Subject: Desk lamp for our furnished home offices

Hello,

We rent furnished home offices by the month. The desk lamp is what tenants handle most and break first. We want our own: a modular smart desk lamp with a jointed arm and an LED head, and three companion units that attach to its base: a pen holder, a small pot and a wireless phone charger. We need 5,000 a year and can pay 140 euros each, tooling included.

The head needs five axes of adjustment. It must reach 450 mm from the middle of the base, stay where it is left, and be aimed with one hand while nobody holds the base. Parked, the lamp has to fit under a shelf 450 mm above the desk. Base and units together may cover 350 by 350 mm. The complete set should weigh no more than 2.7 kg, because our fitters carry several at once.

Tenants are careless. A push of 10 N on the head at any end of travel must do no damage with the base held, and no amount of turning may harm the wiring, which should not show along the arm. In its worst position the lamp must stand on a 6 degree slope with all units attached, and also with any one of them away. Each unit must fit at any of the three places, and we must be able to replace it separately.

We want at least 400 lm, dimmed at the lamp and from a phone. The charger should follow Qi, give up to 10 W, and hold a 250 g phone so that its screen can be read from the chair.

Use is indoors and dry, IP20. We already stock 12 V adapters with a 5.5 by 2.1 mm barrel plug; please stay within 20 W.

Regards,
Purchasing, furnished offices

**Design reasoning**

**What the reach costs**

The arm is drawn first, since its weight sets everything below it. Stretched level, the head's centre is 453 mm from the swivel axis. Lower link, upper link, wrist and head weigh about 0.41 kg, centred some 0.24 m from the shoulder: 0.41 × 9.81 × 0.24 = 0.97 N m. With the lower link upright and the elbow half open, the elbow holds 0.28 kg at 0.167 m, or 0.46 N m. The abuse case is 10 N on the head: 10 × 0.453 = 4.5 N m at the swivel and, with the arm raised upright, 10 × 0.67 = 6.7 N m at the foot of the post.

**Hands instead of motors**

Five geared motors with encoders and brakes would take a large share of 140 euros, and draw on the 20 W that the phone needs. Balance springs cost less, but they suit a joint whose load follows one angle. Here the elbow's axis turns with the lower link, so its load depends on two. Friction holds in every pose, so each axis is a plain pivot squeezed by disc springs.

**Folding flat under a shelf**

The order is swivel, shoulder, elbow, roll, tilt. With all hinges level, as on a common reading lamp, the elbow would carry the upper link's weight in nearly every pose. With the elbow's axis square to both links, it stands upright when the lower link is level. The upper link then folds back 22 mm above the lower one, and the elbow carries no turning load. The top of the shade is at 396 mm. The price is a rule of use: the elbow must be opened before the lower link is raised, or the head meets the post. No stop enforces this yet, and tenants are careless, so it stays open: the contact must be shown to do no harm at 10 N, or a stop added.

**Friction that holds and still lets go**

Shoulder and elbow should each hold at least 1.3 times their load; much more at the shoulder would tip the lamp before it moved. With dry friction at 0.17:

- Shoulder: 450 N × 0.17 × (9.5 + 6.9 mm) = 1.25 N m against 0.97. A bronze washer rubs on a hexagonal steel plate keyed in the cheek, and a keyed washer rubs on the other side.
- Elbow: 214 N × 0.17 × (13.2 + 6.9 mm) = 0.73 N m against 0.46. A steel and a bronze ring run far out, and a 9 mm pin through both knuckles carries the overhang. Two soft springs keep the force steady as the rings wear. They are steadiest at this squeeze, so the elbow keeps its larger margin: lifting the head there takes (0.73 + 0.46) / 0.288 = 4.1 N, and the lamp tips at about 7.
- Swivel and roll: 280 N × 0.17 × (4.6 + 3.7 mm) = 0.4 N m. One square block turns against another on a hollow 7 mm spindle.
- Tilt: also about 0.4 N m, against 0.05 from the head.

Both hinge pins end short of their retainers, so the retainer sets the torque. It is turned until the joint slips at the right value, then locked.

**Ends of travel and two wires**

Slip rings would allow endless turning, but they add contacts that wear. Solid stops are cheaper: 340 degrees at the swivel, 90 at the shoulder, 180 at elbow and roll, 90 at the tilt. The swivel's stops are small lugs on the blocks. At 4.5 N m and a 7.8 mm radius they meet with 580 N, which bends the 1.5 mm root at about 220 MPa, so the lugs are hardened.

Two 1 mm wires run through the 3.2 mm spindle bores. At the shoulder they lie 17.7 mm from the axis, so a quarter turn takes 28 mm of wire; loose coils in the post supply it. At the elbow, soft plugs grip them on both sides, and the hairpin between rolls without changing length. Walls keep them off the stop lugs.

**Standing up without more weight**

A 120 mm base standing alone has its nearest tipping edge about 50 mm from the axis. Even at the minimum reach of 450 mm, the arm's moment is about 0.11 kg m and a 6 degree slope adds 0.02. That asks for a lamp of 0.13 / 0.05 = 2.6 kg; with 0.35 kg of units it breaks the 2.7 kg limit. So the units serve as outriggers. Their pads move the nearest tipping edge to 125 × 0.5 + 29.5 = 92 mm. The steel ballast is then about 6,600 mm² × 24 mm, or 1.2 kg. The arm moves the centre of mass 0.11 / 2.6 = 42 mm out at a height of roughly 90 mm, which leaves a slope of over 25 degrees.

Someone will use the lamp with all three units off. Then only the bridges' feet prop it, at 102 × 0.5 + 13 × 0.87 = 62 mm. With each link 40 mm longer and this ballast alone, the mass would centre 0.128 / 2.1 = 61 mm out, and the lamp would barely stand on a level desk. So the links' tubes are only 87 mm long, and a 4 mm steel plate lies in the room between ballast and tray, notched round the bridges' noses. It adds 5,400 mm² × 4 mm, or 0.17 kg. The bare lamp's mass centres 0.11 / 2.25 = 49 mm out, which leaves about 7 degrees.

**Three equal docks**

Each unit drops over the T-shaped end of a bridge. All three bridges are the same, and the main board has a power socket at each, so the charger can go on any side. A nose on the bridge stands on the ballast and its top bears under the shell's slot, so the tipping moment bypasses the screws. Bridges stay on the base and have rubber feet, which prop it when a unit is away.

**A phone on a slope**

A flat charger hides the screen. A ledge would hold the phone up, but it would put the coil at the right height for one length of phone only. The face therefore slopes at 39 degrees and holds by friction: tan 39° = 0.81, so its tacky rubber ring needs a coefficient above that, and over 1 is specified. Five magnets centre phones that have a magnet ring.

**Light and its heat**

White LEDs take 0.4 A at about 9 V, or 3.6 W. At 125 lm/W that would be 450 lm. A frosted diffuser can keep back a fifth, and the LEDs' own warmth and the shade some 15% of the rest, which would leave 306. So the LEDs are of a 180 lm/W grade: 3.6 × 180 × 0.8 × 0.85 = 441 lm. The board lies against a cast aluminium heat sink, and the shade is open at both ends so that air passes. A touch spring under the base's top dims the light without an opening in the shell; a radio controller serves the phone.

**Making 5,000 a year to a price**

Price favours shapes used twice. The arm uses one 18 mm square 6061 tube section, sawn to length and broached to 16 mm at the ends. Cheeks, cheek covers, knuckles and roll blocks each come in equal pairs from one tool.

Joint castings are zinc or A380, because their pockets, ribs and lugs would be slow to mill. The swivel and roll blocks are pressed and sintered, with the lugs formed by the punch. Spindles, collars and pins are turned, and the metal friction parts stamped. Shells are moulded: ABS where cool, PC-ABS for the base shell, charger and shade. Their taper of 0.06 mm per mm doubles as draft. The ballast is laser-cut plate, faced to height, since the feet must lie level with the units' pads. The thinner plate on top of it is laser-cut too, and bonded on.

Screws, disc springs, sockets, coil, magnets and grommets are bought. The inlet takes the stocked 5.5 by 2.1 mm plug.

**Assembly and service**

The arm is built from the head down over the wires' free ends. Elbow and shoulder close on the wires, and each torque is set and locked. The shell slides over the foot of the arm, followed by the tray with the main board, the ballast with its plate, the bridges and the units. One screw from below frees a unit; the charger also has a plug. The post and the wrist tube are screwed, not bonded, to their pivot blocks, so the arm comes apart there.

**Check against the brief**

- Price: not costed. Parts, assembly and tooling must be quoted and summed against the 140 euros before release.
- Five axes: met.
- Reach 450 mm: met, 453.
- Parked height 450 mm: met, 396.
- Desk area 350 by 350 mm: met, about 326 by 324 at the widest.
- Mass 2.7 kg: not shown yet. The estimate of 2.6 leaves only 4%, so the pieces must be summed and a full set weighed.
- Stays where left: to be tested. The margin is 1.3 and rests on a friction of 0.17.
- One-hand aiming: to be tested. The stretched arm lowers with 0.6 N, and the lamp tips at about 3.5. Raising takes (1.25 + 0.97) / 0.442 = 5.0 N against 2.6 × 9.81 × 0.134 / 0.545 = 6.3.
- 6 degree slope: met with all units on. With one away the nearest edge is 74 mm out and the mass centres 0.11 / 2.47 = 45 mm out, so the estimate is 17 degrees, to be tested.
- 10 N at the stops: to be tested at every joint.
- Wiring: hidden along the arm, but for a short stretch at the tilt pivot, inside the shade; stopped before it winds up; bending life to be tested.
- Any unit at any dock, replaced separately: met.
- 400 lm: to be tested; 3.6 × 180 × 0.8 × 0.85 = 441 estimated after losses to diffuser, warmth and shade.
- Dimming at the lamp and by phone: hardware provided; software to be tested.
- Qi at 10 W: to be tested, since the charger's firmware is separate work.
- 250 g phone, readable: grip to be tested. A long phone must lie across the face, because upright it meets the base. The face looks toward the post, so the screen can be read only with the charger on the far side of the lamp from the chair; the view past post and arm must be checked.
- 12 V and 20 W: 12 V met; 20 W not shown, at an estimated 19 W. The dock takes 12 × 1.1 = 13 W, the light about 4 W and the controller up to 2 W. The docks' 1.5 A fuse would pass 18 W, so the charger board must cap its own draw, and the total be measured at full load.
- IP20: to be tested.

One weak spot came from saving weight and cost, and is still open. The elbow is stiffer than the swivel, so once partly open it is opened further by drawing the head outward, not by pushing it sideways. Purchasing must be asked whether that will do; if not, the swivel needs stiffer springs.

The bare lamp's 7 degrees are an estimate with little to spare. Before release the lamp must be tilted without units and its light measured.

design.py (build123d, millimetres) builds the pieces and their assembly, and ends with product, the parts list, where each made piece names the folder of its shop programs. Its other words: bodies: what moves as one, the first standing still; joins: how the copies of a body hold; joints: a tree, each at 0 in the pose drawn; after: joints that move first; holds_by: the pair that keeps a setting, or hand, or load; stops: copies that meet at the end of a range; cables: drawn only; order: each copy with the way it comes from, and how far; show: about six seconds of the product at work; carries: the load of its use; yearly: how many are made in a year; spec: the ratings, loads, sizes and flows of such a product; drives: what moves each axis; tools: tool points with their payload. Part 1 of 3:

FILE: design.py
"""Modular desk lamp: a weighted base, a five-axis friction arm with an LED head, and three docked units."""

from math import cos, radians, sin, sqrt, tan

from build123d import *


# ---- Common to the shells
HEADING = -45  # the lower link's bearing on the desk
LEAN = 0.06  # every shell tapers by this much a millimetre of height
WALL = 2.2
THIN_WALL = 2.0  # bridges, tray and charger
DRAFT = 1.0  # on cast and moulded walls that would be straight
FINE_DRAFT = 0.5  # bosses, ribs and tangs
PAD_T = 2.0
BOARD_T = 1.6
PILOT_22, PILOT_29, PILOT_35 = 1.8, 2.3, 2.8  # pilot holes of the tapping screws

# ---- Base, with heights from its rim
BASE_D, BASE_H, BASE_EDGE = 120, 81, 3
DOCK_ANGLES = (30, 150, 270)  # charger, pot, holder
LOBE_ANGLES = (90, 210, 330)
LOBE_SCREW_R, LOBE_BOSS_D, LOBE_SINK_D = 46, 7, 6.6
INSERT_D, INSERT_L = 4, 6  # M3 heat-set insert
NECK_HOLE_D, NECK_DEPTH = 20.3, 4  # guides the spigot block's flange
TRAY_H, TRAY_SKIRT, TRAY_PLAY = 31, 1.5, 0.3
TRAY_SLIT_W, TRAY_SLIT_R, TRAY_SLIT_Z = 1.3, 52.6, 25  # three slits in its rim take ribs of the shell
SOCKET_W, SOCKET_H = 17.6, 19
BOARD_Z, BOARD_SCREW_R, BOARD_BOSS_D = 39, 31, 5
BALLAST_D, BALLAST_H = 108, 24
BALLAST_NOTCH_W, BALLAST_HUB_R, BALLAST_CORNER, BALLAST_EDGE = 26, 21, 3, 1.5
BALLAST_PLATE_D, BALLAST_PLATE_T, BALLAST_PLATE_HUB_R = 105, 4, 13.5  # more ballast under the tray, clear of the bridges' noses and the shell's ribs
CENTRE_SEAT_D, CENTRE_SEAT_H = 10, 8  # counterbore of the centre screw
FOOT_R0, FOOT_R1 = 24, 53
MAIN_D, MAIN_WINDOW, MAIN_TAB_R = 100, 20, 53
INLET_R, INLET_AXIS, INLET_HOLE_D = 53.7, 6.5, 11  # 5.5 x 2.1 barrel socket PJ-102AH at the back
INLET_LEGS, INLET_LEG_HOLE = ((13.7, 0), (7.7, 0), (10.7, -4.7)), 1.6  # from its mouth
LAMP_SOCKET_X = 19
TOUCH_AT, TOUCH_D, TOUCH_WIRE = (10.5, -39.5), 9, 0.6  # touch electrode under the top
PH_HEADER, XH_HEADER, GH_HEADER = (4.5, 5.9, 6), (5.75, 7.4, 7), (4.25, 5.75, 4.05)  # two-pole JST headers: thickness, width, height

# ---- Bridges, with radii from the post
BRIDGE_W, BRIDGE_H, BRIDGE_CORNER, BRIDGE_DRAFT = 21, 29, 4, 1.5
BRIDGE_R0, BRIDGE_R1 = 24, 102
BRIDGE_NOSE_R = 14  # the nose stands on the ballast's hub, and takes the tipping moment off the screw
BRIDGE_RIB_T, BRIDGE_RIB_H, BRIDGE_RIB_AT = 1.3, 5, 5.5  # a cross rib on each side of the inner screw
KEY_W, KEY_T, KEY_H, KEY_PLAY = 26, 3.2, 16, 0.1  # the outer end is a T, over which the unit drops
BRIDGE_FOOT_BAR, BRIDGE_FOOT_LEG, BRIDGE_FOOT_L = 4, 3, 12  # the bridges stay on the base, and prop it when a unit is off
DOCK_PLAY = 0.3
SLOT_W = BRIDGE_W + 2 * DOCK_PLAY
DOCK_SOCKET_R, DOCK_SOCKET_HOLE = 31, 9
INNER_SCREW_R, OUTER_SCREW_R = 45, 96
PLUG_D, PLUG_L, PLUG_TIP_D, PLUG_TIP_L = 5.5, 12, 3.5, 8  # 3.5 x 1.35 barrel plug
PLUG_Z, PLUG_SLOT_W = 20, 6
DOCK_BOSS_D, DOCK_BOSS_TOP = 5.5, 35

# ---- Holder, pot and charger
CUP_H, CUP_EDGE = 80, 3
HOLDER_D, HOLDER_R, HOLDER_PAD_D = 107, 148, 99
SMALL_D, SMALL_R, SMALL_PAD_D = 71, 125, 59
GRID_D, GRID_H = 108, 10
GRID_PITCH, GRID_WALL = 18, 1.6  # honeycomb cells for pens
GRID_Z = CUP_H - GRID_H - 1
GRID_RIBS, GRID_LEDGE, GRID_PLAY = 24, 3, 0.4
CHARGER_CUP_H = 41
RING_D, RING_T, RING_DEPTH, RING_FLOOR_R, RING_MOUTH_R, RING_HOLE_D = 74, 1, 5.5, 29.5, 33, 36
CHARGER_SHELL_Z = CHARGER_CUP_H + RING_T
CHARGER_SHELL_R = SMALL_D / 2 + LEAN * CHARGER_SHELL_Z
CHARGER_SCREW_R, CHARGER_BOSS_D = 24, 6
FACE_SLOPE, FACE_H, FACE_T = 39, 44, 2  # FACE_H: on the shell's axis
SKIRT_H, SKIRT_T = 6, 1.3
EAR_AT, EAR_DEPTH, EAR_W, EAR_Y, EAR_HOLE_D, EAR_CATCH = -11, 6, 8, 35.9, 3.8, 0.4
EAR_T, STUD_PAD_W, STUD_WINDOW = 1.3, 5.2, 5  # each stud stands on a pad, over a window in the floor
COIL_D, FERRITE_D, COIL_T, FERRITE_T = 43, 47, 1.4, 1  # Qi transmitter coil
MAGNET_D, MAGNET_T, MAGNET_R, MAGNET_COUNT = 12, 2, 30, 5
THERMISTOR_D, THERMISTOR_T = 3, 1.2  # under the face, in the eye of the coil
SEAT_H, SEAT_WALL, SEAT_PLAY = 1.2, 1.1, 0.1  # rims that place coil, magnets and thermistor
FACE_PAD_D, FACE_PAD_BORE, FACE_PAD_T, FACE_PAD_SINK = 68, 48, 0.5, 0.3  # a tacky ring holds any phone on the slope
CHARGER_BOARD_D, CHARGER_BOARD_SCREW_R = 40, 14
JACK_AXIS = 3.2  # of the charger's socket above its board
CHARGER_BOARD_Z = PLUG_Z - JACK_AXIS - BOARD_T
JACK_MOUTH_R = BRIDGE_R1 + DOCK_PLAY + THIN_WALL + 0.2
COIL_SOCKET_AT, THERMISTOR_SOCKET_AT, FINGER_HOLE_D = (11, 7.6), (11, -7.6), 36  # both plugs are reached through the shell's floor

# ---- Tubes and tangs
TUBE, TUBE_CORNER = 18, 2
TUBE_WALL, TUBE_BORE, TUBE_SEAT_L = 1.2, 16, 14  # both ends are broached to the bore
TUBE_LEAD = 0.3  # chamfer of a mouth that takes a block
SLIP = 0.15  # of tangs in that bore
POST_L, LINK_L, WRIST_L = 192, 87, 116
TANG, TANG_L, TANG_CORNER = TUBE_BORE - SLIP, 13, 0.8
TUBE_SCREW_AT, TUBE_HOLE_D = 6.5, 2.8  # M2.5, from a tube's end
WAY_W, WAY_H = 7.8, 12  # the wire way through a tang
SLEEVE_W, SLEEVE_T, SLEEVE_WALL, SLEEVE_L = 2.7, 1.6, 0.25, 30  # lines each tang for the two wires
GRIP_L, GRIP_SQUEEZE = 4, 0.2  # a soft plug anchors sleeve and wires in each knuckle

# ---- Swivel and roll: two square blocks on a hollow spindle
BLOCK, BLOCK_L, BLOCK_CORNER = TUBE_BORE - 0.1, 12, 3.2
BLOCK_LEAD, BLOCK_LAND = 0.5, 0.2  # a bevel leads each block in, and the land round it stops on the end of the tube's seat
SPINDLE_D, SPINDLE_BORE, SPINDLE_HEAD_D, SPINDLE_HEAD_L = 7, 3.2, 10, 1.5
SPINDLE_THREAD, SPINDLE_PITCH, RELIEF_D, RELIEF_L, BORE_CHAMFER = 6, 0.75, 5, 1.5, 0.3
RUN = 0.04  # under a reamed or ground bore, for running and for bonding
THRUST_D, THRUST_T = 11, 1.2
SWIVEL_SPRING = (14, 7.2, 0.5, 0.6)  # DIN 2093 disc spring: outside, bore, thickness, fitted height
COLLAR_D, COLLAR_L = 11, 6
COLLAR_AF, COLLAR_FLAT_L = 10, 3  # flats for the key that sets the friction
COLLAR_AT = THRUST_T + BLOCK_L + 2 * SWIVEL_SPRING[3]
LUG_H, LUG_R, LUG_DRAFT = 1, 5.7, 6  # hardened stop lugs, formed by the face of the punch
SWIVEL_RANGE, ROLL_RANGE, ROLL_SEAM = 170, 90, 0.6
ROLL_LUG_R, ROLL_LUG_SPAN = 7.3, 16  # the roll's two lugs lie toward the corners, 1.5 inside the block's sides
SPIGOT, SPIGOT_FLOOR, SPIGOT_BLOCK, SPIGOT_BLOCK_CORNER, SPIGOT_FLANGE_D, SPIGOT_FLANGE_T = 14, 8, 11.7, 1, 20, 2
SPIGOT_SCREW_AT, SPIGOT_HOLE_AT, SPIGOT_HOLE_D = 5, 15.5, 6  # down from the spigot's top
POST_GAP = 0.5
POST_Z = PAD_T + BASE_H + POST_GAP
SWIVEL_Z = POST_Z - THRUST_T
SPIGOT_L = SWIVEL_Z - SPIGOT_FLANGE_T - PAD_T - TRAY_H

# ---- Shoulder, with heights from its middle plane
CHEEK_D, CHEEK_GAP, TAIL_L = 41, 0.25, 40
TAIL_OFFSET = (CHEEK_D - TUBE) / 2
CAST_WALL, CHEEK_TANG_WALL = 1.7, 3.3  # the cheek's half of the tang carries the arm
CHEEK_HUB_R, CHEEK_BOSS_R, CHEEK_WELL_R, CHEEK_FLOOR = 16, 14, 12.4, 3.7
CHEEK_SPINE = (-11.2, -6.6)  # a rib from hub to tang, beside the wires
CHEEK_LEDGE = 5  # the depth of the track in which the other cheek's stop lug runs
CHEEK_GUARD_R, CHEEK_GUARD_END = 16.9, 285  # a wall between the wires and the stop lugs
CHEEK_SCREW_AT, CHEEK_BOSS_D, CHEEK_SEAT_D = 29, 8, 5
COVER_TIP, COVER_PLAY, COVER_SEAT_Z = 13, 0.3, -5
PLATE_AF, PLATE_T, FRICTION_T = 22, 1, 1
FRICTION_BORE, FRICTION_TAB_W = 16, 2  # the washer rubs far out, and three tabs centre it on the pin
SHOULDER_CAP_D, SHOULDER_CAP_T, CAP_DISH_D, CAP_DISH_Z = 27.2, 1.4, 11, 6.8
SHOULDER_RANGE = 90
PIN_D, PIN_THREAD, PIN_PITCH, PIN_SINK = 9, 4, 0.7, 0.9  # PIN_SINK: a countersink that clears the run-out of the screw's thread
SHOULDER_FLANGE_D, SHOULDER_FLANGE_T, PIN_DEBURR = 18, 2.1, 0.1
HINGE_SPRING = (18, 9.2, 0.7, 0.925)  # DIN 2093 disc spring: outside, bore, thickness, fitted height
KEY_WASHER_D, WASHER_T, PIN_AF = 18.4, 0.8, 7.6  # keyed on two flats of the pin, it rubs in place of spring and retainer
SHOULDER_GRIP = 2 * CHEEK_FLOOR + WASHER_T + HINGE_SPRING[3]
SHOULDER_PIN_L = SHOULDER_GRIP - 0.3  # it ends short of the retainer, which thus sets the friction
SHOULDER_FLAT_L = WASHER_T + HINGE_SPRING[3]
RETAINER_D, RETAINER_T, RETAINER_L, RETAINER_KEY, RETAINER_SOCKET = 13, 2, 6, 2.5, 1.4
CAP_PLAY, CAP_CRUSH, CAP_RIB_R, CAP_RIBS = 0.15, 0.12, 0.5, 10  # a side; a pushed-in cap holds by crush ribs

# ---- Elbow, with heights from a knuckle's inner face
KNUCKLE_D, KNUCKLE_H, KNUCKLE_GAP, KNUCKLE_NECK, KNUCKLE_BLEND = 34, 21, 1, 26.5, 10
KNUCKLE_HUB_R, KNUCKLE_LUG_R, KNUCKLE_RIB_R, KNUCKLE_ROOM_H = 6.2, 8.6, 12.2, 12
KNUCKLE_GUARD_R, KNUCKLE_GUARD_T, KNUCKLE_GUARD_Z = 8.95, 1.05, -0.15  # a wall between the wires and the stop lugs
ELBOW_CAP_D, ELBOW_CAP_H = 22, 6.7
ELBOW_WELL_R = ELBOW_CAP_D / 2 - 0.1
ELBOW_RING_D, ELBOW_RING_BORE, ELBOW_RING_T, RING_TAB_W, RING_TAB_R = 28.6, 24, 1.5, 3, 15.8
SHIM_D, SHIM_T, HUB_RECESS = 12, 0.5, 0.25  # the shims keep the hubs apart once the rings have worn
ELBOW_LUG_L = 5.5
ELBOW_RANGE = 180
ELBOW_FLOOR = KNUCKLE_GAP / 2 + KNUCKLE_H - ELBOW_CAP_H  # from the middle plane
ELBOW_SPRING = (18, 9.2, 0.45, 0.6)  # two soft DIN 2093 disc springs, bore to bore, whose force hardly changes with wear
PIN_WASHER = (18, PIN_D + 0.1, WASHER_T)
ELBOW_STACK = 2 * WASHER_T + 2 * ELBOW_SPRING[3]
ELBOW_PIN_L = WASHER_T + 2 * ELBOW_FLOOR + ELBOW_STACK - 0.4  # it ends short of the retainer, which takes up the castings' scatter
ELBOW_FLAT_L = ELBOW_STACK + 0.1
ELBOW_THREAD_L, ELBOW_KEY, ELBOW_SOCKET = 9, 4, 4  # a key holds the pin while the retainer is tightened

# ---- Head, with heights from the link's axis
TILT_X, TILT_RANGE, TILT_NECK = 42, 90, 16
TILT_LUG_R, TILT_HEEL, TILT_LUG_Y = 6.8, 7, (-2, 2.5)
TILT_WASHER = (12, 6.4, 1.6)  # M6 nylon washer
BLADE_T, BLADE_STOCK, BLADE_FROM = 4, 0.6, 34
BLADE_Y1 = TILT_LUG_Y[0] - TILT_WASHER[2]
BLADE_Y0 = BLADE_Y1 - BLADE_T
TILT_SPRING = (12.5, 6.2, 0.5, 0.6)  # two DIN 2093 disc springs, rim to rim
BUSH_D, BUSH_BORE, BUSH_FLANGE_D, BUSH_FLANGE_T = 6, 3.2, 11, 1.4
BUSH_L = TILT_WASHER[2] + BLADE_T + 2 * TILT_SPRING[3]
HOUSING_D, HOUSING_H, HOUSING_BORE, HOUSING_LIP = 60, 14, 56.2, 1.5
HOUSING_SLOT_AT, HOUSING_SLOT_W, HOUSING_SLOT_H = 302, 2, 4.5
ARM_GAP, ARM_T, ARM_R, ARM_PLATE_T, ARM_FLAT, ARM_SPAN, ARM_HOLE_D = 10, 1.6, 51.8, 2, 51.4, 40, 4.5
SHADE_D, SHADE_H, SHADE_DROP = 115, 82, 35
SHADE_WALL = 1.4
SHADE_SLOT_W, SHADE_SLOT_H, TAB_W, TAB_L = 22, 45, 14, 18
SHADE_RANGE = 30  # it swings on its two pins until the link leaves the slot
SHADE_STOP_X, SHADE_STOP_Y = (15, -10), 47.4  # ribs that meet the arms' end plates at each end of the swing
PIVOT_D, PIVOT_PIN_D, PIVOT_PIN_L, PIVOT_NOTCH_R = 13, 3, 4.2, 5
GROMMET_LIP, SHADE_BUSH_BORE, SHADE_BUSH_D = 0.8, 2.7, 7  # a rubber bush in each arm grips its pin
PIVOT_FACE = ARM_FLAT + GROMMET_LIP
BEZEL_D, BEZEL_H, BEZEL_FLANGE_T = 52, 8, 1
BEZEL_Z = HOUSING_LIP - HOUSING_H / 2
SINK_Z = BEZEL_Z + BEZEL_FLANGE_T
SINK_D, SINK_H, SINK_ROOM_H, SINK_BORE, SINK_FLAT = 55.9, 12, 10, 53.2, 24.2
SINK_CROWN_D, SINK_CROWN_H = 46, 2
SINK_GROOVES = ((3, 7.5), (9, 14), (15.5, 21))  # the crown is three ring fins
LED_BOARD_D, LED_SCREW_R = 45, 20
LED_SOCKET_X = 16.3
DIFFUSER_D, DIFFUSER_H, DIFFUSER_WALL, DIFFUSER_FLAT = 51, 8.2, 1.5, 23.7
WIRE_D, WIRE_Y, WIRE_HOLE_D = 1, 4, 4  # the wires drop into a notch of the housing
WIRE_Z = SINK_Z + SINK_ROOM_H - BOARD_T - GH_HEADER[0] / 2
SINK_WINDOW_W, SINK_WINDOW_H = 7, 5.5  # passes the LEDs' plug

# ---- The chain of axes
SHOULDER_Z = POST_Z + POST_L + TAIL_L
LOWER_Z = SHOULDER_Z + TAIL_OFFSET
ELBOW_X = TAIL_OFFSET + TAIL_L + LINK_L + KNUCKLE_NECK
ELBOW_Z = LOWER_Z + (KNUCKLE_H + KNUCKLE_GAP) / 2
UPPER_Z = LOWER_Z + KNUCKLE_H + KNUCKLE_GAP
ROLL_X = ELBOW_X - KNUCKLE_NECK - LINK_L - ROLL_SEAM / 2
WRIST_X = ROLL_X - ROLL_SEAM / 2 - WRIST_L
HEAD_X = WRIST_X - TILT_NECK - TILT_X
ROLL_SCREW_AT = (THRUST_T - ROLL_SEAM) / 2 + BLOCK_L / 2

# The holes of each tube: (height, bearing of the wall).
POST_HOLES = ((TUBE_SCREW_AT, 0), (TUBE_SCREW_AT, 180), (POST_L - TUBE_SCREW_AT, 90))
LOWER_HOLES = ((TUBE_SCREW_AT, 270), (LINK_L - TUBE_SCREW_AT, 90))
UPPER_HOLES = ((ROLL_SCREW_AT, 0), (LINK_L - TUBE_SCREW_AT, 90))
WRIST_HOLES = ((TUBE_SCREW_AT, 0), (TUBE_SCREW_AT, 180), (WRIST_L - ROLL_SCREW_AT, 0))

# The depth of the seat at each end of a tube.
POST_SEAT, ROLL_SEAT = BLOCK_L - BLOCK_LEAD, ROLL_SCREW_AT + BLOCK_L / 2 - BLOCK_LEAD
POST_SEATS, LOWER_SEATS, UPPER_SEATS, WRIST_SEATS = (POST_SEAT, TUBE_SEAT_L), (TUBE_SEAT_L, TUBE_SEAT_L), (ROLL_SEAT, TUBE_SEAT_L), (TUBE_SEAT_L, ROLL_SEAT)

CUT, KEEP = Mode.SUBTRACT, Mode.INTERSECT
FROM_START = (Align.MIN, Align.CENTER)
STANDING = (Align.CENTER, Align.CENTER, Align.MIN)


# ---------------------------------------------------------------- features that many pieces share
def slope(degrees):
    return tan(radians(degrees))


def polar(radius, degrees):
    return radius * cos(radians(degrees)), radius * sin(radians(degrees))


def turn(*corners, mode=Mode.ADD):
    """Revolves the outline (r, z) about Z; a third number rounds that corner."""
    with BuildSketch(Plane.XZ) as outline:
        Polygon(*[c[:2] for c in corners], align=None)
        for r, z, radius in [c for c in corners if len(c) == 3]:
            fillet(outline.vertices().sort_by_distance((r, z))[0], radius)
    revolve(outline.sketch, Axis.Z, mode=mode)


def peg(d, z0, z1, draft=0.0, mode=Mode.ADD):
    """A round boss or hole, d across at z0, that widens by the draft toward z1."""
    r0, r1 = d / 2, d / 2 + abs(z1 - z0) * slope(draft)
    with Locations((0, 0, min(z0, z1))):
        if draft:
            Cone(*((r0, r1) if z1 > z0 else (r1, r0)), abs(z1 - z0), align=STANDING, mode=mode)
        else:
            Cylinder(r0, abs(z1 - z0), align=STANDING, mode=mode)


def cross_hole(d, at, bearing, depth):
    """A level hole that starts at a point and runs along the bearing."""
    with Locations(Plane(at, z_dir=(*polar(1, bearing), 0))):
        Cylinder(d / 2, depth, align=STANDING, mode=CUT)


def slab(x0, x1, y0, y1, z0, z1, draft=0.0, corner=0.0):
    """A block with these sides at z0, which narrows by the draft toward z1."""
    with BuildPart() as block:
        with BuildSketch(Plane.XY.offset(z0)) as plan:
            with Locations(((x0 + x1) / 2, (y0 + y1) / 2)):
                Rectangle(x1 - x0, y1 - y0)
            if corner:
                fillet(plan.vertices(), corner)
        extrude(amount=z1 - z0, taper=draft)
    return block.part


def channel(x0, x1, width, z0, z1, corner, draft=BRIDGE_DRAFT, y=0.0):
    """A drafted bar along X whose two long edges at z1 are round."""
    with BuildPart() as bar:
        add(slab(x0, x1, y - width / 2, y + width / 2, z0, z1, draft))
        fillet(bar.edges().filter_by(Axis.X).group_by(Axis.Z)[-1 if z1 > z0 else 0], corner)
    return bar.part


def sector(r0, r1, start, end):
    """The part of a ring between two bearings less than half a turn apart."""
    with BuildSketch() as ring:
        Circle(r1)
        Circle(r0, mode=CUT)
        Polygon((0, 0), *[polar(2 * r1, start + (end - start) * k / 2) for k in range(3)], align=None, mode=KEEP)
    return ring.sketch


def stop_lug(r0, r1, start, end, root, meet, tip, draft=DRAFT):
    """A drafted lug from root to tip that spans these bearings exactly at the height where it meets its mate."""
    with BuildPart() as lug:
        with BuildSketch(Plane.XY.offset(root)):
            add(sector(r0, r1, start, end))
            offset(amount=abs(root - meet) * slope(draft), kind=Kind.INTERSECTION)
        extrude(amount=tip - root, taper=draft)
    return lug.part


def flats(across, top, length):
    """Cuts two flats across Y on the end of a round."""
    for side in (1, -1):
        add(slab(-across, across, *sorted((side * across / 2, side * across)), top - length, top), mode=CUT)


def flat_ring(outside, bore, thickness):
    with BuildPart() as ring:
        with BuildSketch():
            Circle(outside / 2)
            Circle(bore / 2, mode=CUT)
        extrude(amount=thickness)
    return ring.part


# ---------------------------------------------------------------- base
def base_radius(z):
    return BASE_D / 2 - LEAN * z


def dock_slot():
    """Its top bears on the bridge."""
    return channel(BRIDGE_R0 - DOCK_PLAY, BASE_D / 2 + 5, SLOT_W, 0, BRIDGE_H, BRIDGE_CORNER)


def make_base_shell():
    ceiling = BASE_H - WALL
    with BuildPart() as shell:
        turn((base_radius(0) - WALL, 0), (base_radius(0), 0), (base_radius(BASE_H), BASE_H, BASE_EDGE), (NECK_HOLE_D / 2, BASE_H),
             (NECK_HOLE_D / 2 + 0.04, BASE_H - NECK_DEPTH), (NECK_HOLE_D / 2 + 1.4, BASE_H - NECK_DEPTH), (NECK_HOLE_D / 2 + 1.5, ceiling),
             (base_radius(ceiling) - WALL, ceiling, 1))
        # Three bosses for the long screws, each tied to the wall
        with BuildPart(mode=Mode.PRIVATE) as tie:
            add(slab(LOBE_SCREW_R, BASE_D / 2, -0.9, 0.9, ceiling + 0.5, TRAY_H + 3, FINE_DRAFT))
            add(slab(TRAY_SLIT_R + 0.4, BASE_D / 2, 0.15 - TRAY_SLIT_W / 2, TRAY_SLIT_W / 2 - 0.15, TRAY_H + 4, TRAY_SLIT_Z + 0.5, FINE_DRAFT))
            peg(BASE_D - WALL, 0, BASE_H, -3.5, KEEP)
        with PolarLocations(0, 3, LOBE_ANGLES[0]):
            add(tie.part)
        with PolarLocations(LOBE_SCREW_R, 3, LOBE_ANGLES[0]):
            peg(LOBE_BOSS_D, TRAY_H, ceiling + 0.5, FINE_DRAFT)
            peg(INSERT_D, TRAY_H, TRAY_H + INSERT_L + 0.5, mode=CUT)
            peg(INSERT_D - 0.1, TRAY_H + INSERT_L + 0.5, ceiling, -FINE_DRAFT, CUT)
        # A peg that keeps the touch spring upright
        with Locations(TOUCH_AT):
            peg(TOUCH_D - 1.8, ceiling - 2.5, ceiling + 0.5, DRAFT)
            peg(TOUCH_D - 4.2, ceiling - 2.5, ceiling, -DRAFT, CUT)
        with PolarLocations(0, 3, DOCK_ANGLES[0]):
            add(dock_slot(), mode=CUT)
        cross_hole(INLET_HOLE_D, (-BASE_D / 2, 0, BOARD_Z + BOARD_T + INLET_AXIS), 0, 8)
    return shell.part


def tray_radius(z):
    return base_radius(z) - WALL - TRAY_PLAY


def tray_slit():
    return slab(TRAY_SLIT_R - 0.1, BASE_D / 2, -TRAY_SLIT_W / 2 - 0.1, TRAY_SLIT_W / 2 + 0.1, TRAY_H + 0.5, TRAY_SLIT_Z, DRAFT)


def make_tray():
    roof = TRAY_H - THIN_WALL
    seat = SPIGOT - 2 * SPIGOT_L * slope(FINE_DRAFT) + 0.2
    with BuildPart() as tray:
        turn((0, roof), (tray_radius(roof) - TRAY_SKIRT, roof), (tray_radius(0) - TRAY_SKIRT, 0), (tray_radius(0), 0), (tray_radius(TRAY_H), TRAY_H, 1), (0, TRAY_H))
        # A walled tunnel for each bridge, open toward the hub
        with BuildPart(mode=Mode.PRIVATE) as tunnel:
            add(slab(BRIDGE_R0 + 1, BASE_D / 2, -SLOT_W / 2 - 1.5, SLOT_W / 2 + 1.5, roof + 0.5, 0, FINE_DRAFT))
            turn((0, 0), (tray_radius(0) - 0.8, 0), (tray_radius(TRAY_H) - 0.8, TRAY_H), (0, TRAY_H), mode=KEEP)
        with PolarLocations(0, 3, DOCK_ANGLES[0]):
            add(tunnel.part)
            add(dock_slot(), mode=CUT)
        with PolarLocations(0, 3, LOBE_ANGLES[0]):
            add(tray_slit(), mode=CUT)
        with PolarLocations(DOCK_SOCKET_R, 3, DOCK_ANGLES[0]):
            peg(DOCK_SOCKET_HOLE, roof, TRAY_H, -DRAFT, CUT)
        with PolarLocations(INNER_SCREW_R, 3, DOCK_ANGLES[0]):
            peg(7, BOARD_Z - 2, TRAY_H - 0.5, DRAFT)
            peg(PILOT_35, roof, BOARD_Z - 2, -FINE_DRAFT, CUT)
        # Three legs stand on the ballast, under the shell's bosses, and pass the long screws
        with PolarLocations(LOBE_SCREW_R, 3, LOBE_ANGLES[0]):
            peg(LOBE_BOSS_D, BALLAST_H, roof + 0.5, FINE_DRAFT)
            peg(3.4, TRAY_H, BALLAST_H, FINE_DRAFT, CUT)
        with PolarLocations(BOARD_SCREW_R, 6):
            peg(BOARD_BOSS_D, BOARD_Z, TRAY_H - 0.5, DRAFT)
            peg(PILOT_22, BOARD_Z, TRAY_H, mode=CUT)
        # The spigot's socket, over a boss that stands on the ballast
        add(slab(-SOCKET_W / 2, SOCKET_W / 2, -SOCKET_W / 2, SOCKET_W / 2, TRAY_H - 0.5, TRAY_H + SOCKET_H, FINE_DRAFT, 3))
        mouth = seat / 2 + SOCKET_H * slope(FINE_DRAFT)
        add(slab(-mouth, mouth, -mouth, mouth, TRAY_H + SOCKET_H, TRAY_H, FINE_DRAFT, 1), mode=CUT)
        peg(9, BALLAST_H, roof + 0.5, DRAFT)
        peg(4.5, TRAY_H, BALLAST_H, FINE_DRAFT, CUT)
    return tray.part


def ballast_outline(d=BALLAST_D, hub_r=BALLAST_HUB_R):
    with BuildSketch() as plan:
        Circle(d / 2)
        with PolarLocations(hub_r, 3, DOCK_ANGLES[0]):
            Rectangle(BALLAST_D / 2, BALLAST_NOTCH_W, align=FROM_START, mode=CUT)
        fillet(plan.vertices(), BALLAST_CORNER)
    return plan.sketch


def make_ballast():
    with BuildPart() as ballast:
        extrude(ballast_outline(), BALLAST_H)
        fillet(ballast.faces().sort_by(Axis.Z)[-1].edges(), BALLAST_EDGE)
        with Locations(-Plane.XY):
            CounterBoreHole(2.25, CENTRE_SEAT_D / 2, CENTRE_SEAT_H)
        with PolarLocations(LOBE_SCREW_R, 3, LOBE_ANGLES[0]):
            peg(3.4, 0, BALLAST_H, mode=CUT)
            peg(LOBE_SINK_D, 0, 2, -45, CUT)
    return ballast.part


def make_ballast_plate():
    """Lies on the ballast; the tray's boss and legs pass through it."""
    with BuildPart() as plate:
        extrude(ballast_outline(BALLAST_PLATE_D, BALLAST_PLATE_HUB_R), BALLAST_PLATE_T)
        peg(10, 0, BALLAST_PLATE_T, mode=CUT)
        with PolarLocations(LOBE_SCREW_R, 3, LOBE_ANGLES[0]):
            peg(LOBE_BOSS_D + 1, 0, BALLAST_PLATE_T, mode=CUT)
    return plate.part


def make_base_foot():
    """One of three, drawn about the post with its lobe along X."""
    with BuildPart() as foot:
        with BuildSketch() as plan:
            add(sector(FOOT_R0, FOOT_R1, -60, 60))
            with PolarLocations(0, 2, -60, 240):
                Rectangle(BASE_D, BALLAST_NOTCH_W + 3, align=FROM_START, mode=CUT)
            fillet(plan.vertices(), 3)
            with Locations((LOBE_SCREW_R, 0)):
                Circle(3.5, mode=CUT)
        extrude(amount=PAD_T)
    return foot.part


def make_main_board():
    with BuildPart() as board:
        with BuildSketch() as plan:
            Circle(MAIN_D / 2)
            RectangleRounded(MAIN_TAB_R, 12, 1, align=(Align.MAX, Align.CENTER))
            fillet(plan.vertices().filter_by(lambda v: abs(Vector(v).length - MAIN_D / 2) < 0.01 and v.X < 0), 1)
            RectangleRounded(MAIN_WINDOW, MAIN_WINDOW, 2, mode=CUT)
            with PolarLocations(LOBE_SCREW_R + 5, 3, LOBE_ANGLES[0]):
                SlotCenterToCenter(10, LOBE_BOSS_D + 2, mode=CUT)
            with PolarLocations(BOARD_SCREW_R, 6):
                Circle(1.35, mode=CUT)
            with Locations(*[(x - INLET_R, y) for x, y in INLET_LEGS]):
                Circle(INLET_LEG_HOLE / 2, mode=CUT)
        extrude(amount=BOARD_T)
    return board.part


# ---------------------------------------------------------------- bridges and docked units
def bridge_room():
    """Inside the channel and under the nose."""
    with BuildPart() as room:
        add(channel(BRIDGE_NOSE_R - 3, BRIDGE_R1 - THIN_WALL, BRIDGE_W - 2 * THIN_WALL, 0, BRIDGE_H - THIN_WALL, BRIDGE_CORNER - THIN_WALL))
        add(slab(BRIDGE_NOSE_R - 3, BRIDGE_R0, -BRIDGE_W, BRIDGE_W, 0, BALLAST_H, DRAFT))
    return room.part


def plug_slot():
    return channel(BRIDGE_R1 - 6, BRIDGE_R1 + 3, PLUG_SLOT_W + 0.8, 0, PLUG_Z + PLUG_SLOT_W / 2, 2.8, DRAFT)


def make_bridge():
    roof = BRIDGE_H - THIN_WALL
    with BuildPart() as bridge:
        add(channel(BRIDGE_NOSE_R, BRIDGE_R1, BRIDGE_W, 0, BRIDGE_H, BRIDGE_CORNER))
        add(channel(BRIDGE_R1 - KEY_T, BRIDGE_R1, KEY_W, 0, KEY_H, 1))
        add(bridge_room(), mode=CUT)
        for x in (INNER_SCREW_R - BRIDGE_RIB_AT, INNER_SCREW_R + BRIDGE_RIB_AT):
            add(slab(x - BRIDGE_RIB_T / 2, x + BRIDGE_RIB_T / 2, THIN_WALL - BRIDGE_W / 2, BRIDGE_W / 2 - THIN_WALL, roof + 0.2, roof - BRIDGE_RIB_H, DRAFT))
        add(plug_slot(), mode=CUT)
        for x, d in ((DOCK_SOCKET_R, DOCK_SOCKET_HOLE), (INNER_SCREW_R, 3.9), (OUTER_SCREW_R, 2.6)):
            with Locations((x, 0)):
                peg(d, BRIDGE_H, BRIDGE_H - THIN_WALL, DRAFT, CUT)
    return bridge.part


def make_bridge_foot():
    """Follows the rim of the bridge's outer end; drawn about the post."""
    with BuildPart() as foot:
        with BuildSketch() as plan:
            with Locations((BRIDGE_R1 - BRIDGE_FOOT_L, 0)):
                Rectangle(BRIDGE_FOOT_L, BRIDGE_W, align=FROM_START)
                Rectangle(BRIDGE_FOOT_L, BRIDGE_W - 2 * BRIDGE_FOOT_LEG, align=FROM_START, mode=CUT)
            with Locations((BRIDGE_R1 - BRIDGE_FOOT_BAR, 0)):
                Rectangle(BRIDGE_FOOT_BAR, KEY_W, align=FROM_START)
            fillet(plan.vertices(), 0.5)
        extrude(amount=PAD_T)
    return foot.part


def cup_radius(foot_d, z):
    return foot_d / 2 + LEAN * z


def dock_pocket(reach, wall=0.0):
    """The room for the end of a bridge, T and all, in a unit that stands this far from the post; with a wall, the hood round it."""
    end = BRIDGE_R1 + KEY_PLAY - reach
    with BuildPart() as pocket:
        add(channel(-reach / 2, end + wall, SLOT_W + 2 * wall, 0, BRIDGE_H + wall, BRIDGE_CORNER + wall))
        add(channel(-reach / 2 if wall else end - KEY_T - 2 * KEY_PLAY, end + wall, KEY_W + 2 * DOCK_PLAY + 1.6 * wall, 0, KEY_H + DOCK_PLAY + wall, 1 + wall))
    return pocket.part


def docking_cup(foot_d, height, reach, wall, ribs=()):
    """Adds a cup that stands this far from the post, with a pocket toward -X for the end of its bridge."""
    rim = cup_radius(foot_d, height)
    turn((0, 0), (foot_d / 2, 0, CUP_EDGE), (rim, height), (rim - wall, height), (cup_radius(foot_d, wall) - wall, wall, 1), (0, wall))
    with BuildPart(mode=Mode.PRIVATE) as hood:
        add(dock_pocket(reach, THIN_WALL))
        with Locations((OUTER_SCREW_R - reach, 0)):
            peg(DOCK_BOSS_D, DOCK_BOSS_TOP, BRIDGE_H, DRAFT)
        turn((0, 1), (cup_radius(foot_d, 1) - 1.4, 1), (rim - 1.4, height), (0, height), mode=KEEP)
    add([hood.part, *ribs])
    add(dock_pocket(reach), mode=CUT)
    with Locations((OUTER_SCREW_R - reach, 0)):
        peg(PILOT_22, BRIDGE_H, DOCK_BOSS_TOP - 1, mode=CUT)


def make_holder():
    seat, top = GRID_D / 2, CUP_H - 1
    # Close-set ribs carry the grid's rim all round, and their sloping tops lead it in
    with BuildPart() as rib:
        with BuildSketch(Plane.XZ):
            Polygon((seat - GRID_LEDGE - 0.7, 1), (HOLDER_D / 2 - WALL + 0.7, 1), (cup_radius(HOLDER_D, top) - WALL + 0.3, top), (seat + GRID_PLAY + 0.1, GRID_Z + 3),
                    (seat + GRID_PLAY, GRID_Z), (seat - GRID_LEDGE, GRID_Z), align=None)
        extrude(amount=2, both=True)
        add(slab(0, HOLDER_D, -1.15, 1.15, 0, CUP_H, FINE_DRAFT), mode=KEEP)
    with BuildPart() as holder:
        docking_cup(HOLDER_D, CUP_H, HOLDER_R, WALL, [Rot(0, 0, (k + 0.5) * 360 / GRID_RIBS) * rib.part for k in range(GRID_RIBS)])
    return holder.part


def make_holder_grid():
    cells = [(GRID_PITCH * (i + j / 2), GRID_PITCH * j * sqrt(3) / 2) for i in range(-4, 5) for j in range(-4, 5)]
    inside = GRID_D / 2 - GRID_WALL
    with BuildPart() as grid:
        peg(GRID_D - 1, 0, GRID_H)
        with BuildSketch():
            with Locations(*[c for c in cells if Vector(c).length < GRID_D / 2 + 1]):
                RegularPolygon((GRID_PITCH - GRID_WALL) / 2, 6, major_radius=False, rotation=30)
        extrude(amount=GRID_H, taper=FINE_DRAFT, mode=CUT)
        turn((inside, 0), (GRID_D / 2 - 0.15, 0), (GRID_D / 2, GRID_H), (inside - 0.15, GRID_H))
    return grid.part


def make_pot():
    with BuildPart() as pot:
        docking_cup(SMALL_D, CUP_H, SMALL_R, WALL)
    return pot.part


def unit_pad(d, reach):
    with BuildPart() as pad:
        with BuildSketch() as plan:
            Circle(d / 2)
            with Locations((BRIDGE_R1 + 1 - reach, 0)):
                Rectangle(d, KEY_W + 2, align=(Align.MAX, Align.CENTER), mode=CUT)
            fillet(plan.vertices(), 0.8)
        extrude(amount=PAD_T)
    return pad.part


def make_holder_pad():
    return unit_pad(HOLDER_PAD_D, HOLDER_R)


def make_small_pad():
    return unit_pad(SMALL_PAD_D, SMALL_R)


def plug_notch():
    x = BRIDGE_R1 - SMALL_R
    return slab(x - 1, x + 5, -PLUG_SLOT_W / 2 - 0.3, PLUG_SLOT_W / 2 + 0.3, DOCK_BOSS_TOP + 1, PLUG_Z - PLUG_SLOT_W / 2, DRAFT)


def make_charger_cup():
    with BuildPart() as cup:
        docking_cup(SMALL_D, CHARGER_CUP_H, SMALL_R, THIN_WALL)
        add(plug_notch(), mode=CUT)
        # Four towers for the shell and three for the board, cored from below
        with PolarLocations(CHARGER_SCREW_R, 4, 45):
            peg(CHARGER_BOSS_D, CHARGER_SHELL_Z, 1, FINE_DRAFT)
            peg(PILOT_29, CHARGER_SHELL_Z - 9, CHARGER_SHELL_Z, FINE_DRAFT, CUT)
            peg(3.8, 0, CHARGER_SHELL_Z - 11, -FINE_DRAFT, CUT)
        with PolarLocations(CHARGER_BOARD_SCREW_R, 3):
            peg(4.6, CHARGER_BOARD_Z, 1, FINE_DRAFT)
            peg(PILOT_22, CHARGER_BOARD_Z, CHARGER_BOARD_Z - 7, -FINE_DRAFT, CUT)
            peg(2.6, 0, CHARGER_BOARD_Z - 9, -DRAFT, CUT)
    return cup.part


def ring_surface(inner):
    """The corners of the dish's upper or lower face, from its floor to its flange."""
    lift = RING_T * inner
    shift = lift * (sqrt(RING_DEPTH**2 + (RING_MOUTH_R - RING_FLOOR_R) ** 2) - (RING_MOUTH_R - RING_FLOOR_R)) / RING_DEPTH
    return (RING_FLOOR_R - shift, lift, 3 - lift), (RING_MOUTH_R - shift, RING_DEPTH + lift, 2 + lift)


def make_charger_ring():
    with BuildPart() as ring:
        turn((RING_HOLE_D / 2, 0), *ring_surface(False), (RING_D / 2, RING_DEPTH), (RING_D / 2, RING_DEPTH + RING_T), *ring_surface(True)[::-1], (RING_HOLE_D / 2, RING_T))
        with PolarLocations(CHARGER_SCREW_R, 4, 45):
            peg(CHARGER_BOSS_D + 0.4, 0, RING_T + 0.5, mode=CUT)
    return ring.part


def face_ellipse(radius, depth=0.0):
    """Centre along the slope and half axes of a cone with this foot radius, cut this far under the charging face."""
    rise, height = slope(FACE_SLOPE), FACE_H - depth / cos(radians(FACE_SLOPE))
    front, back = -(radius + LEAN * height) / (1 + LEAN * rise), (radius + LEAN * height) / (1 - LEAN * rise)
    middle = (front + back) / 2
    across = sqrt((radius + LEAN * (height + middle * rise)) ** 2 - middle**2)
    return middle / cos(radians(FACE_SLOPE)) - depth * rise, (back - front) / 2 / cos(radians(FACE_SLOPE)), across


FACE_PLANE = Plane((0, 0, FACE_H), x_dir=(cos(radians(FACE_SLOPE)), 0, sin(radians(FACE_SLOPE))), z_dir=(-sin(radians(FACE_SLOPE)), 0, cos(radians(FACE_SLOPE))))
FACE_CENTRE = face_ellipse(CHARGER_SHELL_R)[0]
STUD_AT = FACE_PLANE.from_local_coords((EAR_AT, 0, -EAR_DEPTH))


def stud_window():
    """The room under a stud, open through the floor, from which the mould forms its catch."""
    back = EAR_Y + 0.05 + STUD_AT.Z * slope(FINE_DRAFT)
    return slab(STUD_AT.X - STUD_PAD_W / 2, STUD_AT.X + STUD_PAD_W / 2, back - STUD_WINDOW, back, 0, STUD_AT.Z, FINE_DRAFT)


def make_charger_shell():
    top = 2 * FACE_H
    with BuildPart() as shell:
        turn((0, 0), (CHARGER_SHELL_R, 0, 0.8), (CHARGER_SHELL_R + LEAN * top, top), (CHARGER_SHELL_R - THIN_WALL + LEAN * top, top),
             (CHARGER_SHELL_R - THIN_WALL + LEAN * THIN_WALL, THIN_WALL, 1), (0, THIN_WALL))
        split(bisect_by=FACE_PLANE, keep=Keep.BOTTOM)
        with PolarLocations(CHARGER_SCREW_R, 4, 45):
            peg(3.3, 0, THIN_WALL, DRAFT, CUT)
        peg(FINGER_HOLE_D, 0, THIN_WALL, DRAFT, CUT)
        # Two studs that the ears of the face snap over
        with BuildPart(mode=Mode.PRIVATE) as stud:
            add(slab(STUD_AT.X - STUD_PAD_W / 2, STUD_AT.X + STUD_PAD_W / 2, EAR_Y + 0.05 - STUD_AT.Z * slope(FINE_DRAFT), EAR_Y + 4, 0, STUD_AT.Z + EAR_HOLE_D / 2 + 0.5, FINE_DRAFT))
            turn((0, 1), (CHARGER_SHELL_R - 1, 1), (CHARGER_SHELL_R - 1 + LEAN * top, top), (0, top), mode=KEEP)
        add([stud.part, mirror(stud.part, Plane.XZ, Mode.PRIVATE)])
        add([stud_window(), mirror(stud_window(), Plane.XZ, Mode.PRIVATE)], mode=CUT)
        for side in (1, -1):
            with Locations(Plane((STUD_AT.X, side * (EAR_Y - EAR_CATCH), STUD_AT.Z), z_dir=(0, side, 0))):
                peg(EAR_HOLE_D - 1, 0, EAR_CATCH + 0.15, 47)
    return shell.part


def make_charger_face():
    centre, along, across = face_ellipse(CHARGER_SHELL_R)
    upper, lower = face_ellipse(CHARGER_SHELL_R - THIN_WALL), face_ellipse(CHARGER_SHELL_R - THIN_WALL, SKIRT_H)
    front, back = upper[0] - upper[1] + 0.15, lower[0] + lower[1] - 0.15
    with BuildPart() as face:
        with BuildSketch():
            with Locations((centre, 0)):
                Ellipse(along, across)
        extrude(amount=FACE_T)
        fillet(face.edges().sort_by(Axis.Z)[-1], 1.5)
        with BuildSketch(Plane.XY.offset(FACE_T)):
            with Locations((centre, 0)):
                Circle(FACE_PAD_D / 2 + 0.2)
                Circle(FACE_PAD_BORE / 2 - 0.2, mode=CUT)
        extrude(amount=-FACE_PAD_SINK, mode=CUT)
        # A skirt locates it in the shell
        for inset, mode in ((0, Mode.ADD), (SKIRT_T + 0.2, CUT)):
            for z, less in ((0, 0), (-SKIRT_H, 0.1 if mode == Mode.ADD else -0.1)):
                with BuildSketch(Plane.XY.offset(z)):
                    with Locations(((front + back) / 2, 0)):
                        Ellipse((back - front) / 2 - inset - less, lower[2] - 0.2 - inset - less)
            loft(ruled=True, mode=mode)
        add(slab(EAR_AT - EAR_W / 2 - 2, EAR_AT + EAR_W / 2 + 2, -TUBE * 3, TUBE * 3, -SKIRT_H - 1, 0, DRAFT), mode=CUT)
        # Two ears snap over its studs
        with BuildPart(mode=Mode.PRIVATE) as ear:
            with BuildSketch(Plane.XZ):
                with Locations((EAR_AT, -EAR_DEPTH)):
                    Circle(EAR_W / 2 - 0.3)
                with Locations((EAR_AT, 0.25)):
                    Rectangle(EAR_W, 0.5)
                make_hull()
            extrude(amount=2, both=True)
            add(slab(-TUBE, TUBE, -EAR_T / 2, EAR_T / 2, 0.5, -2 * EAR_DEPTH, FINE_DRAFT), mode=KEEP)
            cross_hole(EAR_HOLE_D, (EAR_AT, -2, -EAR_DEPTH), 90, 4)
        with Locations(*[(0, side * (EAR_Y + 0.08 - EAR_T / 2)) for side in (1, -1)]):
            add(ear.part)
        # Rims for the coil, the magnets and the thermistor
        with BuildSketch(Plane.XY.shift_origin((centre, 0, 0))):
            Circle(MAGNET_R - MAGNET_D / 2 - 2 * SEAT_PLAY)
            with PolarLocations(MAGNET_R, MAGNET_COUNT, 180):
                Circle(MAGNET_D / 2 + SEAT_PLAY + SEAT_WALL)
                Circle(MAGNET_D / 2 + SEAT_PLAY, mode=CUT)
            Circle(MAGNET_R + MAGNET_D / 4, mode=KEEP)
            Circle(COIL_D / 2 + 2 * SEAT_PLAY, mode=CUT)
            Circle(THERMISTOR_D / 2 + SEAT_PLAY + SEAT_WALL)
            Circle(THERMISTOR_D / 2 + SEAT_PLAY, mode=CUT)
        extrude(amount=-SEAT_H)
    return face.part


def make_face_pad():
    return flat_ring(FACE_PAD_D, FACE_PAD_BORE, FACE_PAD_T)


def make_charger_board():
    with BuildPart() as board:
        with BuildSketch():
            Circle(CHARGER_BOARD_D / 2)
            with PolarLocations(CHARGER_BOARD_SCREW_R, 3):
                Circle(1.35, mode=CUT)
        extrude(amount=BOARD_T)
    return board.part


# ---------------------------------------------------------------- tubes
def square_tube(length, seats, holes):
    with BuildPart() as tube:
        with BuildSketch():
            RectangleRounded(TUBE, TUBE, TUBE_CORNER)
            RectangleRounded(TUBE - 2 * TUBE_WALL, TUBE - 2 * TUBE_WALL, TUBE_CORNER - TUBE_WALL, mode=CUT)
        extrude(amount=length)
        for mouth, inward, depth in zip((0, length), (1, -1), seats):
            with BuildSketch(Plane.XY.offset(mouth)):
                RectangleRounded(TUBE_BORE, TUBE_BORE, TUBE_CORNER - TUBE_WALL)
            extrude(amount=inward * depth, mode=CUT)
            if depth != TUBE_SEAT_L:
                chamfer(tube.faces().sort_by(Axis.Z)[0 if inward > 0 else -1].inner_wires()[0].edges(), TUBE_LEAD)
        for z, bearing in holes:
            cross_hole(TUBE_HOLE_D, (0, 0, z), bearing, TUBE)
    return tube.part


def make_post():
    return square_tube(POST_L, POST_SEATS, POST_HOLES)


def make_lower_tube():
    return square_tube(LINK_L, LOWER_SEATS, LOWER_HOLES)


def make_upper_tube():
    return square_tube(LINK_L, UPPER_SEATS, UPPER_HOLES)


def make_wrist_tube():
    return square_tube(WRIST_L, WRIST_SEATS, WRIST_HOLES)


# ---------------------------------------------------------------- swivel and roll
def make_spigot(as_cast=False):
    half, mouth = SPIGOT / 2, SPIGOT_BLOCK / 2 + 0.17
    with BuildPart() as spigot:
        add(slab(-half, half, -half, half, SPIGOT_L, 0, FINE_DRAFT, 1.5))
        add(slab(-mouth, mouth, -mouth, mouth, SPIGOT_L, SPIGOT_FLOOR, FINE_DRAFT, 0.9), mode=CUT)
        if as_cast:
            peg(3, SPIGOT_FLOOR, 0, -DRAFT, CUT)
        else:
            peg(4, 0, SPIGOT_FLOOR, mode=CUT)
            cross_hole(2.2, (-SPIGOT, 0, SPIGOT_L - SPIGOT_SCREW_AT), 0, 2 * SPIGOT)
            cross_hole(SPIGOT_HOLE_D, (0, 0, SPIGOT_L - SPIGOT_HOLE_AT), 0, SPIGOT)
    return spigot.part


def square_block(size, corner, lug_r, lugs, holes, as_pressed, flange=0):
    """A block under its working face at z = 0. lugs: the bearings of their flanks; they end at lug_r or run out at the edge. holes: thread, depth under the face, bearing."""
    with BuildPart() as block:
        with BuildSketch() as plan:
            RectangleRounded(size, size, corner)
        extrude(amount=BLOCK_LEAD - BLOCK_L)
        with BuildSketch(Plane.XY.offset(BLOCK_LEAD - BLOCK_L)):
            RectangleRounded(size - 2 * BLOCK_LAND, size - 2 * BLOCK_LAND, corner - BLOCK_LAND)
        extrude(amount=-BLOCK_LEAD, taper=40)
        if flange:
            peg(flange, -SPIGOT_FLANGE_T, 0)
        with BuildPart(mode=Mode.PRIVATE) as stops:
            add([stop_lug(LUG_R, lug_r, start, end, 0, THRUST_T / 2, LUG_H, LUG_DRAFT) for start, end in lugs])
            if flange:
                peg(flange, 0, LUG_H, mode=KEEP)
            else:
                extrude(plan.sketch, LUG_H, mode=KEEP)
        add(stops.part)
        peg(SPINDLE_D - 0.2 * as_pressed, -BLOCK_L, 0, mode=CUT)
        for face, inward in ((0, -1), (-BLOCK_L, 1)):
            peg(SPINDLE_D + 0.1, face + inward * BORE_CHAMFER, face, 40, CUT)
        if not as_pressed:
            for thread, depth, bearing in holes:
                cross_hole(thread, (0, 0, -depth), bearing, size)
    return block.part


SPIGOT_BLOCK_HOLES = [(2, SPIGOT_FLANGE_T + SPIGOT_SCREW_AT, bearing) for bearing in (0, 180)]
POST_BLOCK_HOLES = [(2.5, TUBE_SCREW_AT, bearing) for bearing in (0, 180)]
ROLL_BLOCK_HOLES = [(2.5, BLOCK_L / 2, 270)]

def lug_flanks(middle, span):
    return middle - span / 2, middle + span / 2


def make_spigot_block(as_pressed=False):
    return square_block(SPIGOT_BLOCK, SPIGOT_BLOCK_CORNER, BLOCK, [lug_flanks(135, 180 - SWIVEL_RANGE)], SPIGOT_BLOCK_HOLES, as_pressed, SPIGOT_FLANGE_D)


def make_post_block(as_pressed=False):
    return square_block(BLOCK, BLOCK_CORNER, BLOCK, [lug_flanks(45, 180 - SWIVEL_RANGE)], POST_BLOCK_HOLES, as_pressed)


def make_roll_block(as_pressed=False):
    lugs = [lug_flanks(side * (180 - ROLL_RANGE - ROLL_LUG_SPAN) / 2, ROLL_LUG_SPAN) for side in (1, -1)]
    return square_block(BLOCK, BLOCK_CORNER, ROLL_LUG_R, lugs, ROLL_BLOCK_HOLES, as_pressed)


SPINDLE_SHOULDER = COLLAR_AT - 0.3
SPINDLE_TOP = COLLAR_AT + COLLAR_L + 0.3


def make_spindle():
    journal, thread = (SPINDLE_D - RUN) / 2, SPINDLE_THREAD / 2
    foot, bore = -BLOCK_L - SPINDLE_HEAD_L, SPINDLE_BORE / 2
    with BuildPart() as spindle:
        turn((bore, foot + BORE_CHAMFER), (bore + BORE_CHAMFER, foot), (SPINDLE_HEAD_D / 2, foot), (SPINDLE_HEAD_D / 2, -BLOCK_L), (journal, -BLOCK_L),
             (journal, SPINDLE_SHOULDER - 0.5), (thread, SPINDLE_SHOULDER), (RELIEF_D / 2, SPINDLE_SHOULDER), (RELIEF_D / 2, SPINDLE_SHOULDER + RELIEF_L),
             (thread, SPINDLE_SHOULDER + RELIEF_L), (thread, SPINDLE_TOP - 0.5), (thread - 0.5, SPINDLE_TOP), (bore + BORE_CHAMFER, SPINDLE_TOP), (bore, SPINDLE_TOP - BORE_CHAMFER))
    return spindle.part


def make_collar():
    with BuildPart() as collar:
        peg(COLLAR_D, 0, COLLAR_L)
        chamfer(collar.edges().filter_by(GeomType.CIRCLE), 0.3)
        flats(COLLAR_AF, COLLAR_L, COLLAR_FLAT_L)
        peg(SPINDLE_THREAD, 0, COLLAR_L, mode=CUT)
        cross_hole(2.5, (0, 0, COLLAR_L / 2), 0, COLLAR_D)
    return collar.part


# ---------------------------------------------------------------- shoulder
def cheek_outline(inset, length):
    """The disc with its tangent tail, this far inside the cheek's edge."""
    with BuildSketch() as outline:
        Circle(CHEEK_D / 2 - inset)
        with Locations((0, -TAIL_OFFSET)):
            Rectangle(length, TUBE - 2 * inset, align=FROM_START)
        fillet(outline.vertices().filter_by(lambda v: 1 < v.X < length - 1 and v.Y > -TAIL_OFFSET), 1)
    return outline.sketch


def half_tang(face, side):
    """Adds half of a hollow tang to a tail whose inner face is at this height and whose back lies on that side."""
    with BuildPart(mode=Mode.PRIVATE) as tang:
        add(channel(TAIL_L - 1, TAIL_L + TANG_L, TANG, face, side * TANG / 2, TANG_CORNER, FINE_DRAFT, -TAIL_OFFSET))
        chamfer(tang.faces().sort_by(Axis.X)[-1].edges().filter_by(lambda e: abs(e.center().Z - face) > 0.1), 0.4)
    add(tang.part)
    add(half_tang_room(face, side), mode=CUT)


def half_tang_room(face, side):
    wall = CHEEK_TANG_WALL if side > 0 else CAST_WALL
    return channel(TAIL_L - 4, TAIL_L + TANG_L + 2, TANG - 2 * wall, face, side * (TANG / 2 - wall), 1, 3 * DRAFT, -TAIL_OFFSET)


def cheek_room():
    with BuildPart() as room:
        extrude(Pos(0, 0, CHEEK_GAP) * cheek_outline(CAST_WALL - 0.1, TAIL_L - CAST_WALL), TUBE / 2 - CAST_WALL - CHEEK_GAP, dir=(0, 0, 1), taper=2 * DRAFT)
    return room.part


def make_cheek(as_cast=False):
    back, inner = TUBE / 2, TUBE / 2 - CAST_WALL
    plate_seat, ledge = FRICTION_T / 2 + PLATE_T, CHEEK_LEDGE
    with BuildPart() as cheek:
        extrude(Pos(0, 0, CHEEK_GAP) * cheek_outline(0, TAIL_L), back - CHEEK_GAP, dir=(0, 0, 1), taper=DRAFT)
        fillet(cheek.faces().sort_by(Axis.Z)[-1].edges().sort_by(Axis.X)[:-1], TUBE_CORNER)
        add(cheek_room(), mode=CUT)
        half_tang(CHEEK_GAP, 1)
        with BuildPart(mode=Mode.PRIVATE) as spine:
            add(slab(0, TAIL_L + TANG_L - 1, *CHEEK_SPINE, TANG / 2 - 0.5, CHEEK_GAP, DRAFT))
            peg(2 * CHEEK_HUB_R + 0.1, ledge, 0, DRAFT, CUT)
            peg(2 * CHEEK_HUB_R - 1, ledge, back, mode=CUT)
        add(spine.part)
        # The hub, with a hexagonal pocket that keys the plate, and the stop lug
        turn((0, 0.7), (CHEEK_BOSS_R, 0.7), (CHEEK_BOSS_R + 0.08, ledge), (CHEEK_HUB_R - 0.05, ledge), (CHEEK_HUB_R, inner + 0.1), (0, inner + 0.1))
        lug_end = 270 - SHOULDER_RANGE / 2
        with BuildPart(mode=Mode.PRIVATE) as guard:
            add(stop_lug(CHEEK_BOSS_R - 0.5, CHEEK_GUARD_R + 1, 90, lug_end, inner + 0.1, 0, 0.4 - ledge))
            add(stop_lug(CHEEK_HUB_R + 0.05, CHEEK_GUARD_R + 1, lug_end - 5, CHEEK_GUARD_END, inner + 0.1, 0, CHEEK_GAP))
            add(stop_lug(CHEEK_HUB_R - 1, CHEEK_GUARD_R + 1, lug_end - 5, CHEEK_GUARD_END, inner + 0.1, 0, ledge))
            turn((0, inner + 0.1), (CHEEK_GUARD_R + 0.12, inner + 0.1), (CHEEK_GUARD_R, CHEEK_GAP), (CHEEK_HUB_R - 0.25, CHEEK_GAP), (CHEEK_HUB_R - 0.34, -ledge), (0, -ledge), mode=KEEP)
        add(guard.part)
        # A rib nips the sleeve against the screw's boss
        nip = -TAIL_OFFSET - CHEEK_BOSS_D / 2 - SLEEVE_T + 0.15
        add(slab(CHEEK_SCREW_AT - 1, CHEEK_SCREW_AT + 1, 1 - CHEEK_D / 2, nip, inner + 0.1, CHEEK_GAP, DRAFT))
        peg(2 * CHEEK_BOSS_R + 0.4, 0.7, -ledge, DRAFT, CUT)
        with BuildSketch(Plane.XY.offset(plate_seat)):
            RegularPolygon(PLATE_AF / 2 + 0.1, 6, major_radius=False)
        extrude(amount=-PLATE_T, mode=CUT)
        peg(SHOULDER_CAP_D + 0.2, back - SHOULDER_CAP_T, back, DRAFT, CUT)
        peg(2 * CHEEK_WELL_R, CHEEK_FLOOR, back, DRAFT, CUT)
        with Locations((CHEEK_SCREW_AT, -TAIL_OFFSET)):
            peg(CHEEK_BOSS_D, CHEEK_GAP, inner + 0.1, DRAFT)
            peg(CHEEK_SEAT_D, back - 3, back, 2 * DRAFT, CUT)
            if not as_cast:
                peg(2.5, 0, back, mode=CUT)
        peg(PIN_D - 0.6 * as_cast, 0, CHEEK_FLOOR, DRAFT * as_cast, CUT)
    return cheek.part


def cover_room():
    with BuildPart() as room:
        with BuildSketch(Plane.XY.offset(CHEEK_GAP)) as plan:
            with Locations((COVER_TIP + 4.5, -TAIL_OFFSET)):
                Rectangle(TAIL_L - COVER_TIP - 4.5 - CAST_WALL, TUBE - 2 * CAST_WALL + 0.2, align=FROM_START)
            Circle(CHEEK_D / 2 + COVER_PLAY + CAST_WALL - 0.1, mode=CUT)
            fillet(plan.vertices(), 1)
        extrude(amount=CAST_WALL - TUBE / 2 - CHEEK_GAP, taper=2 * DRAFT)
    return room.part
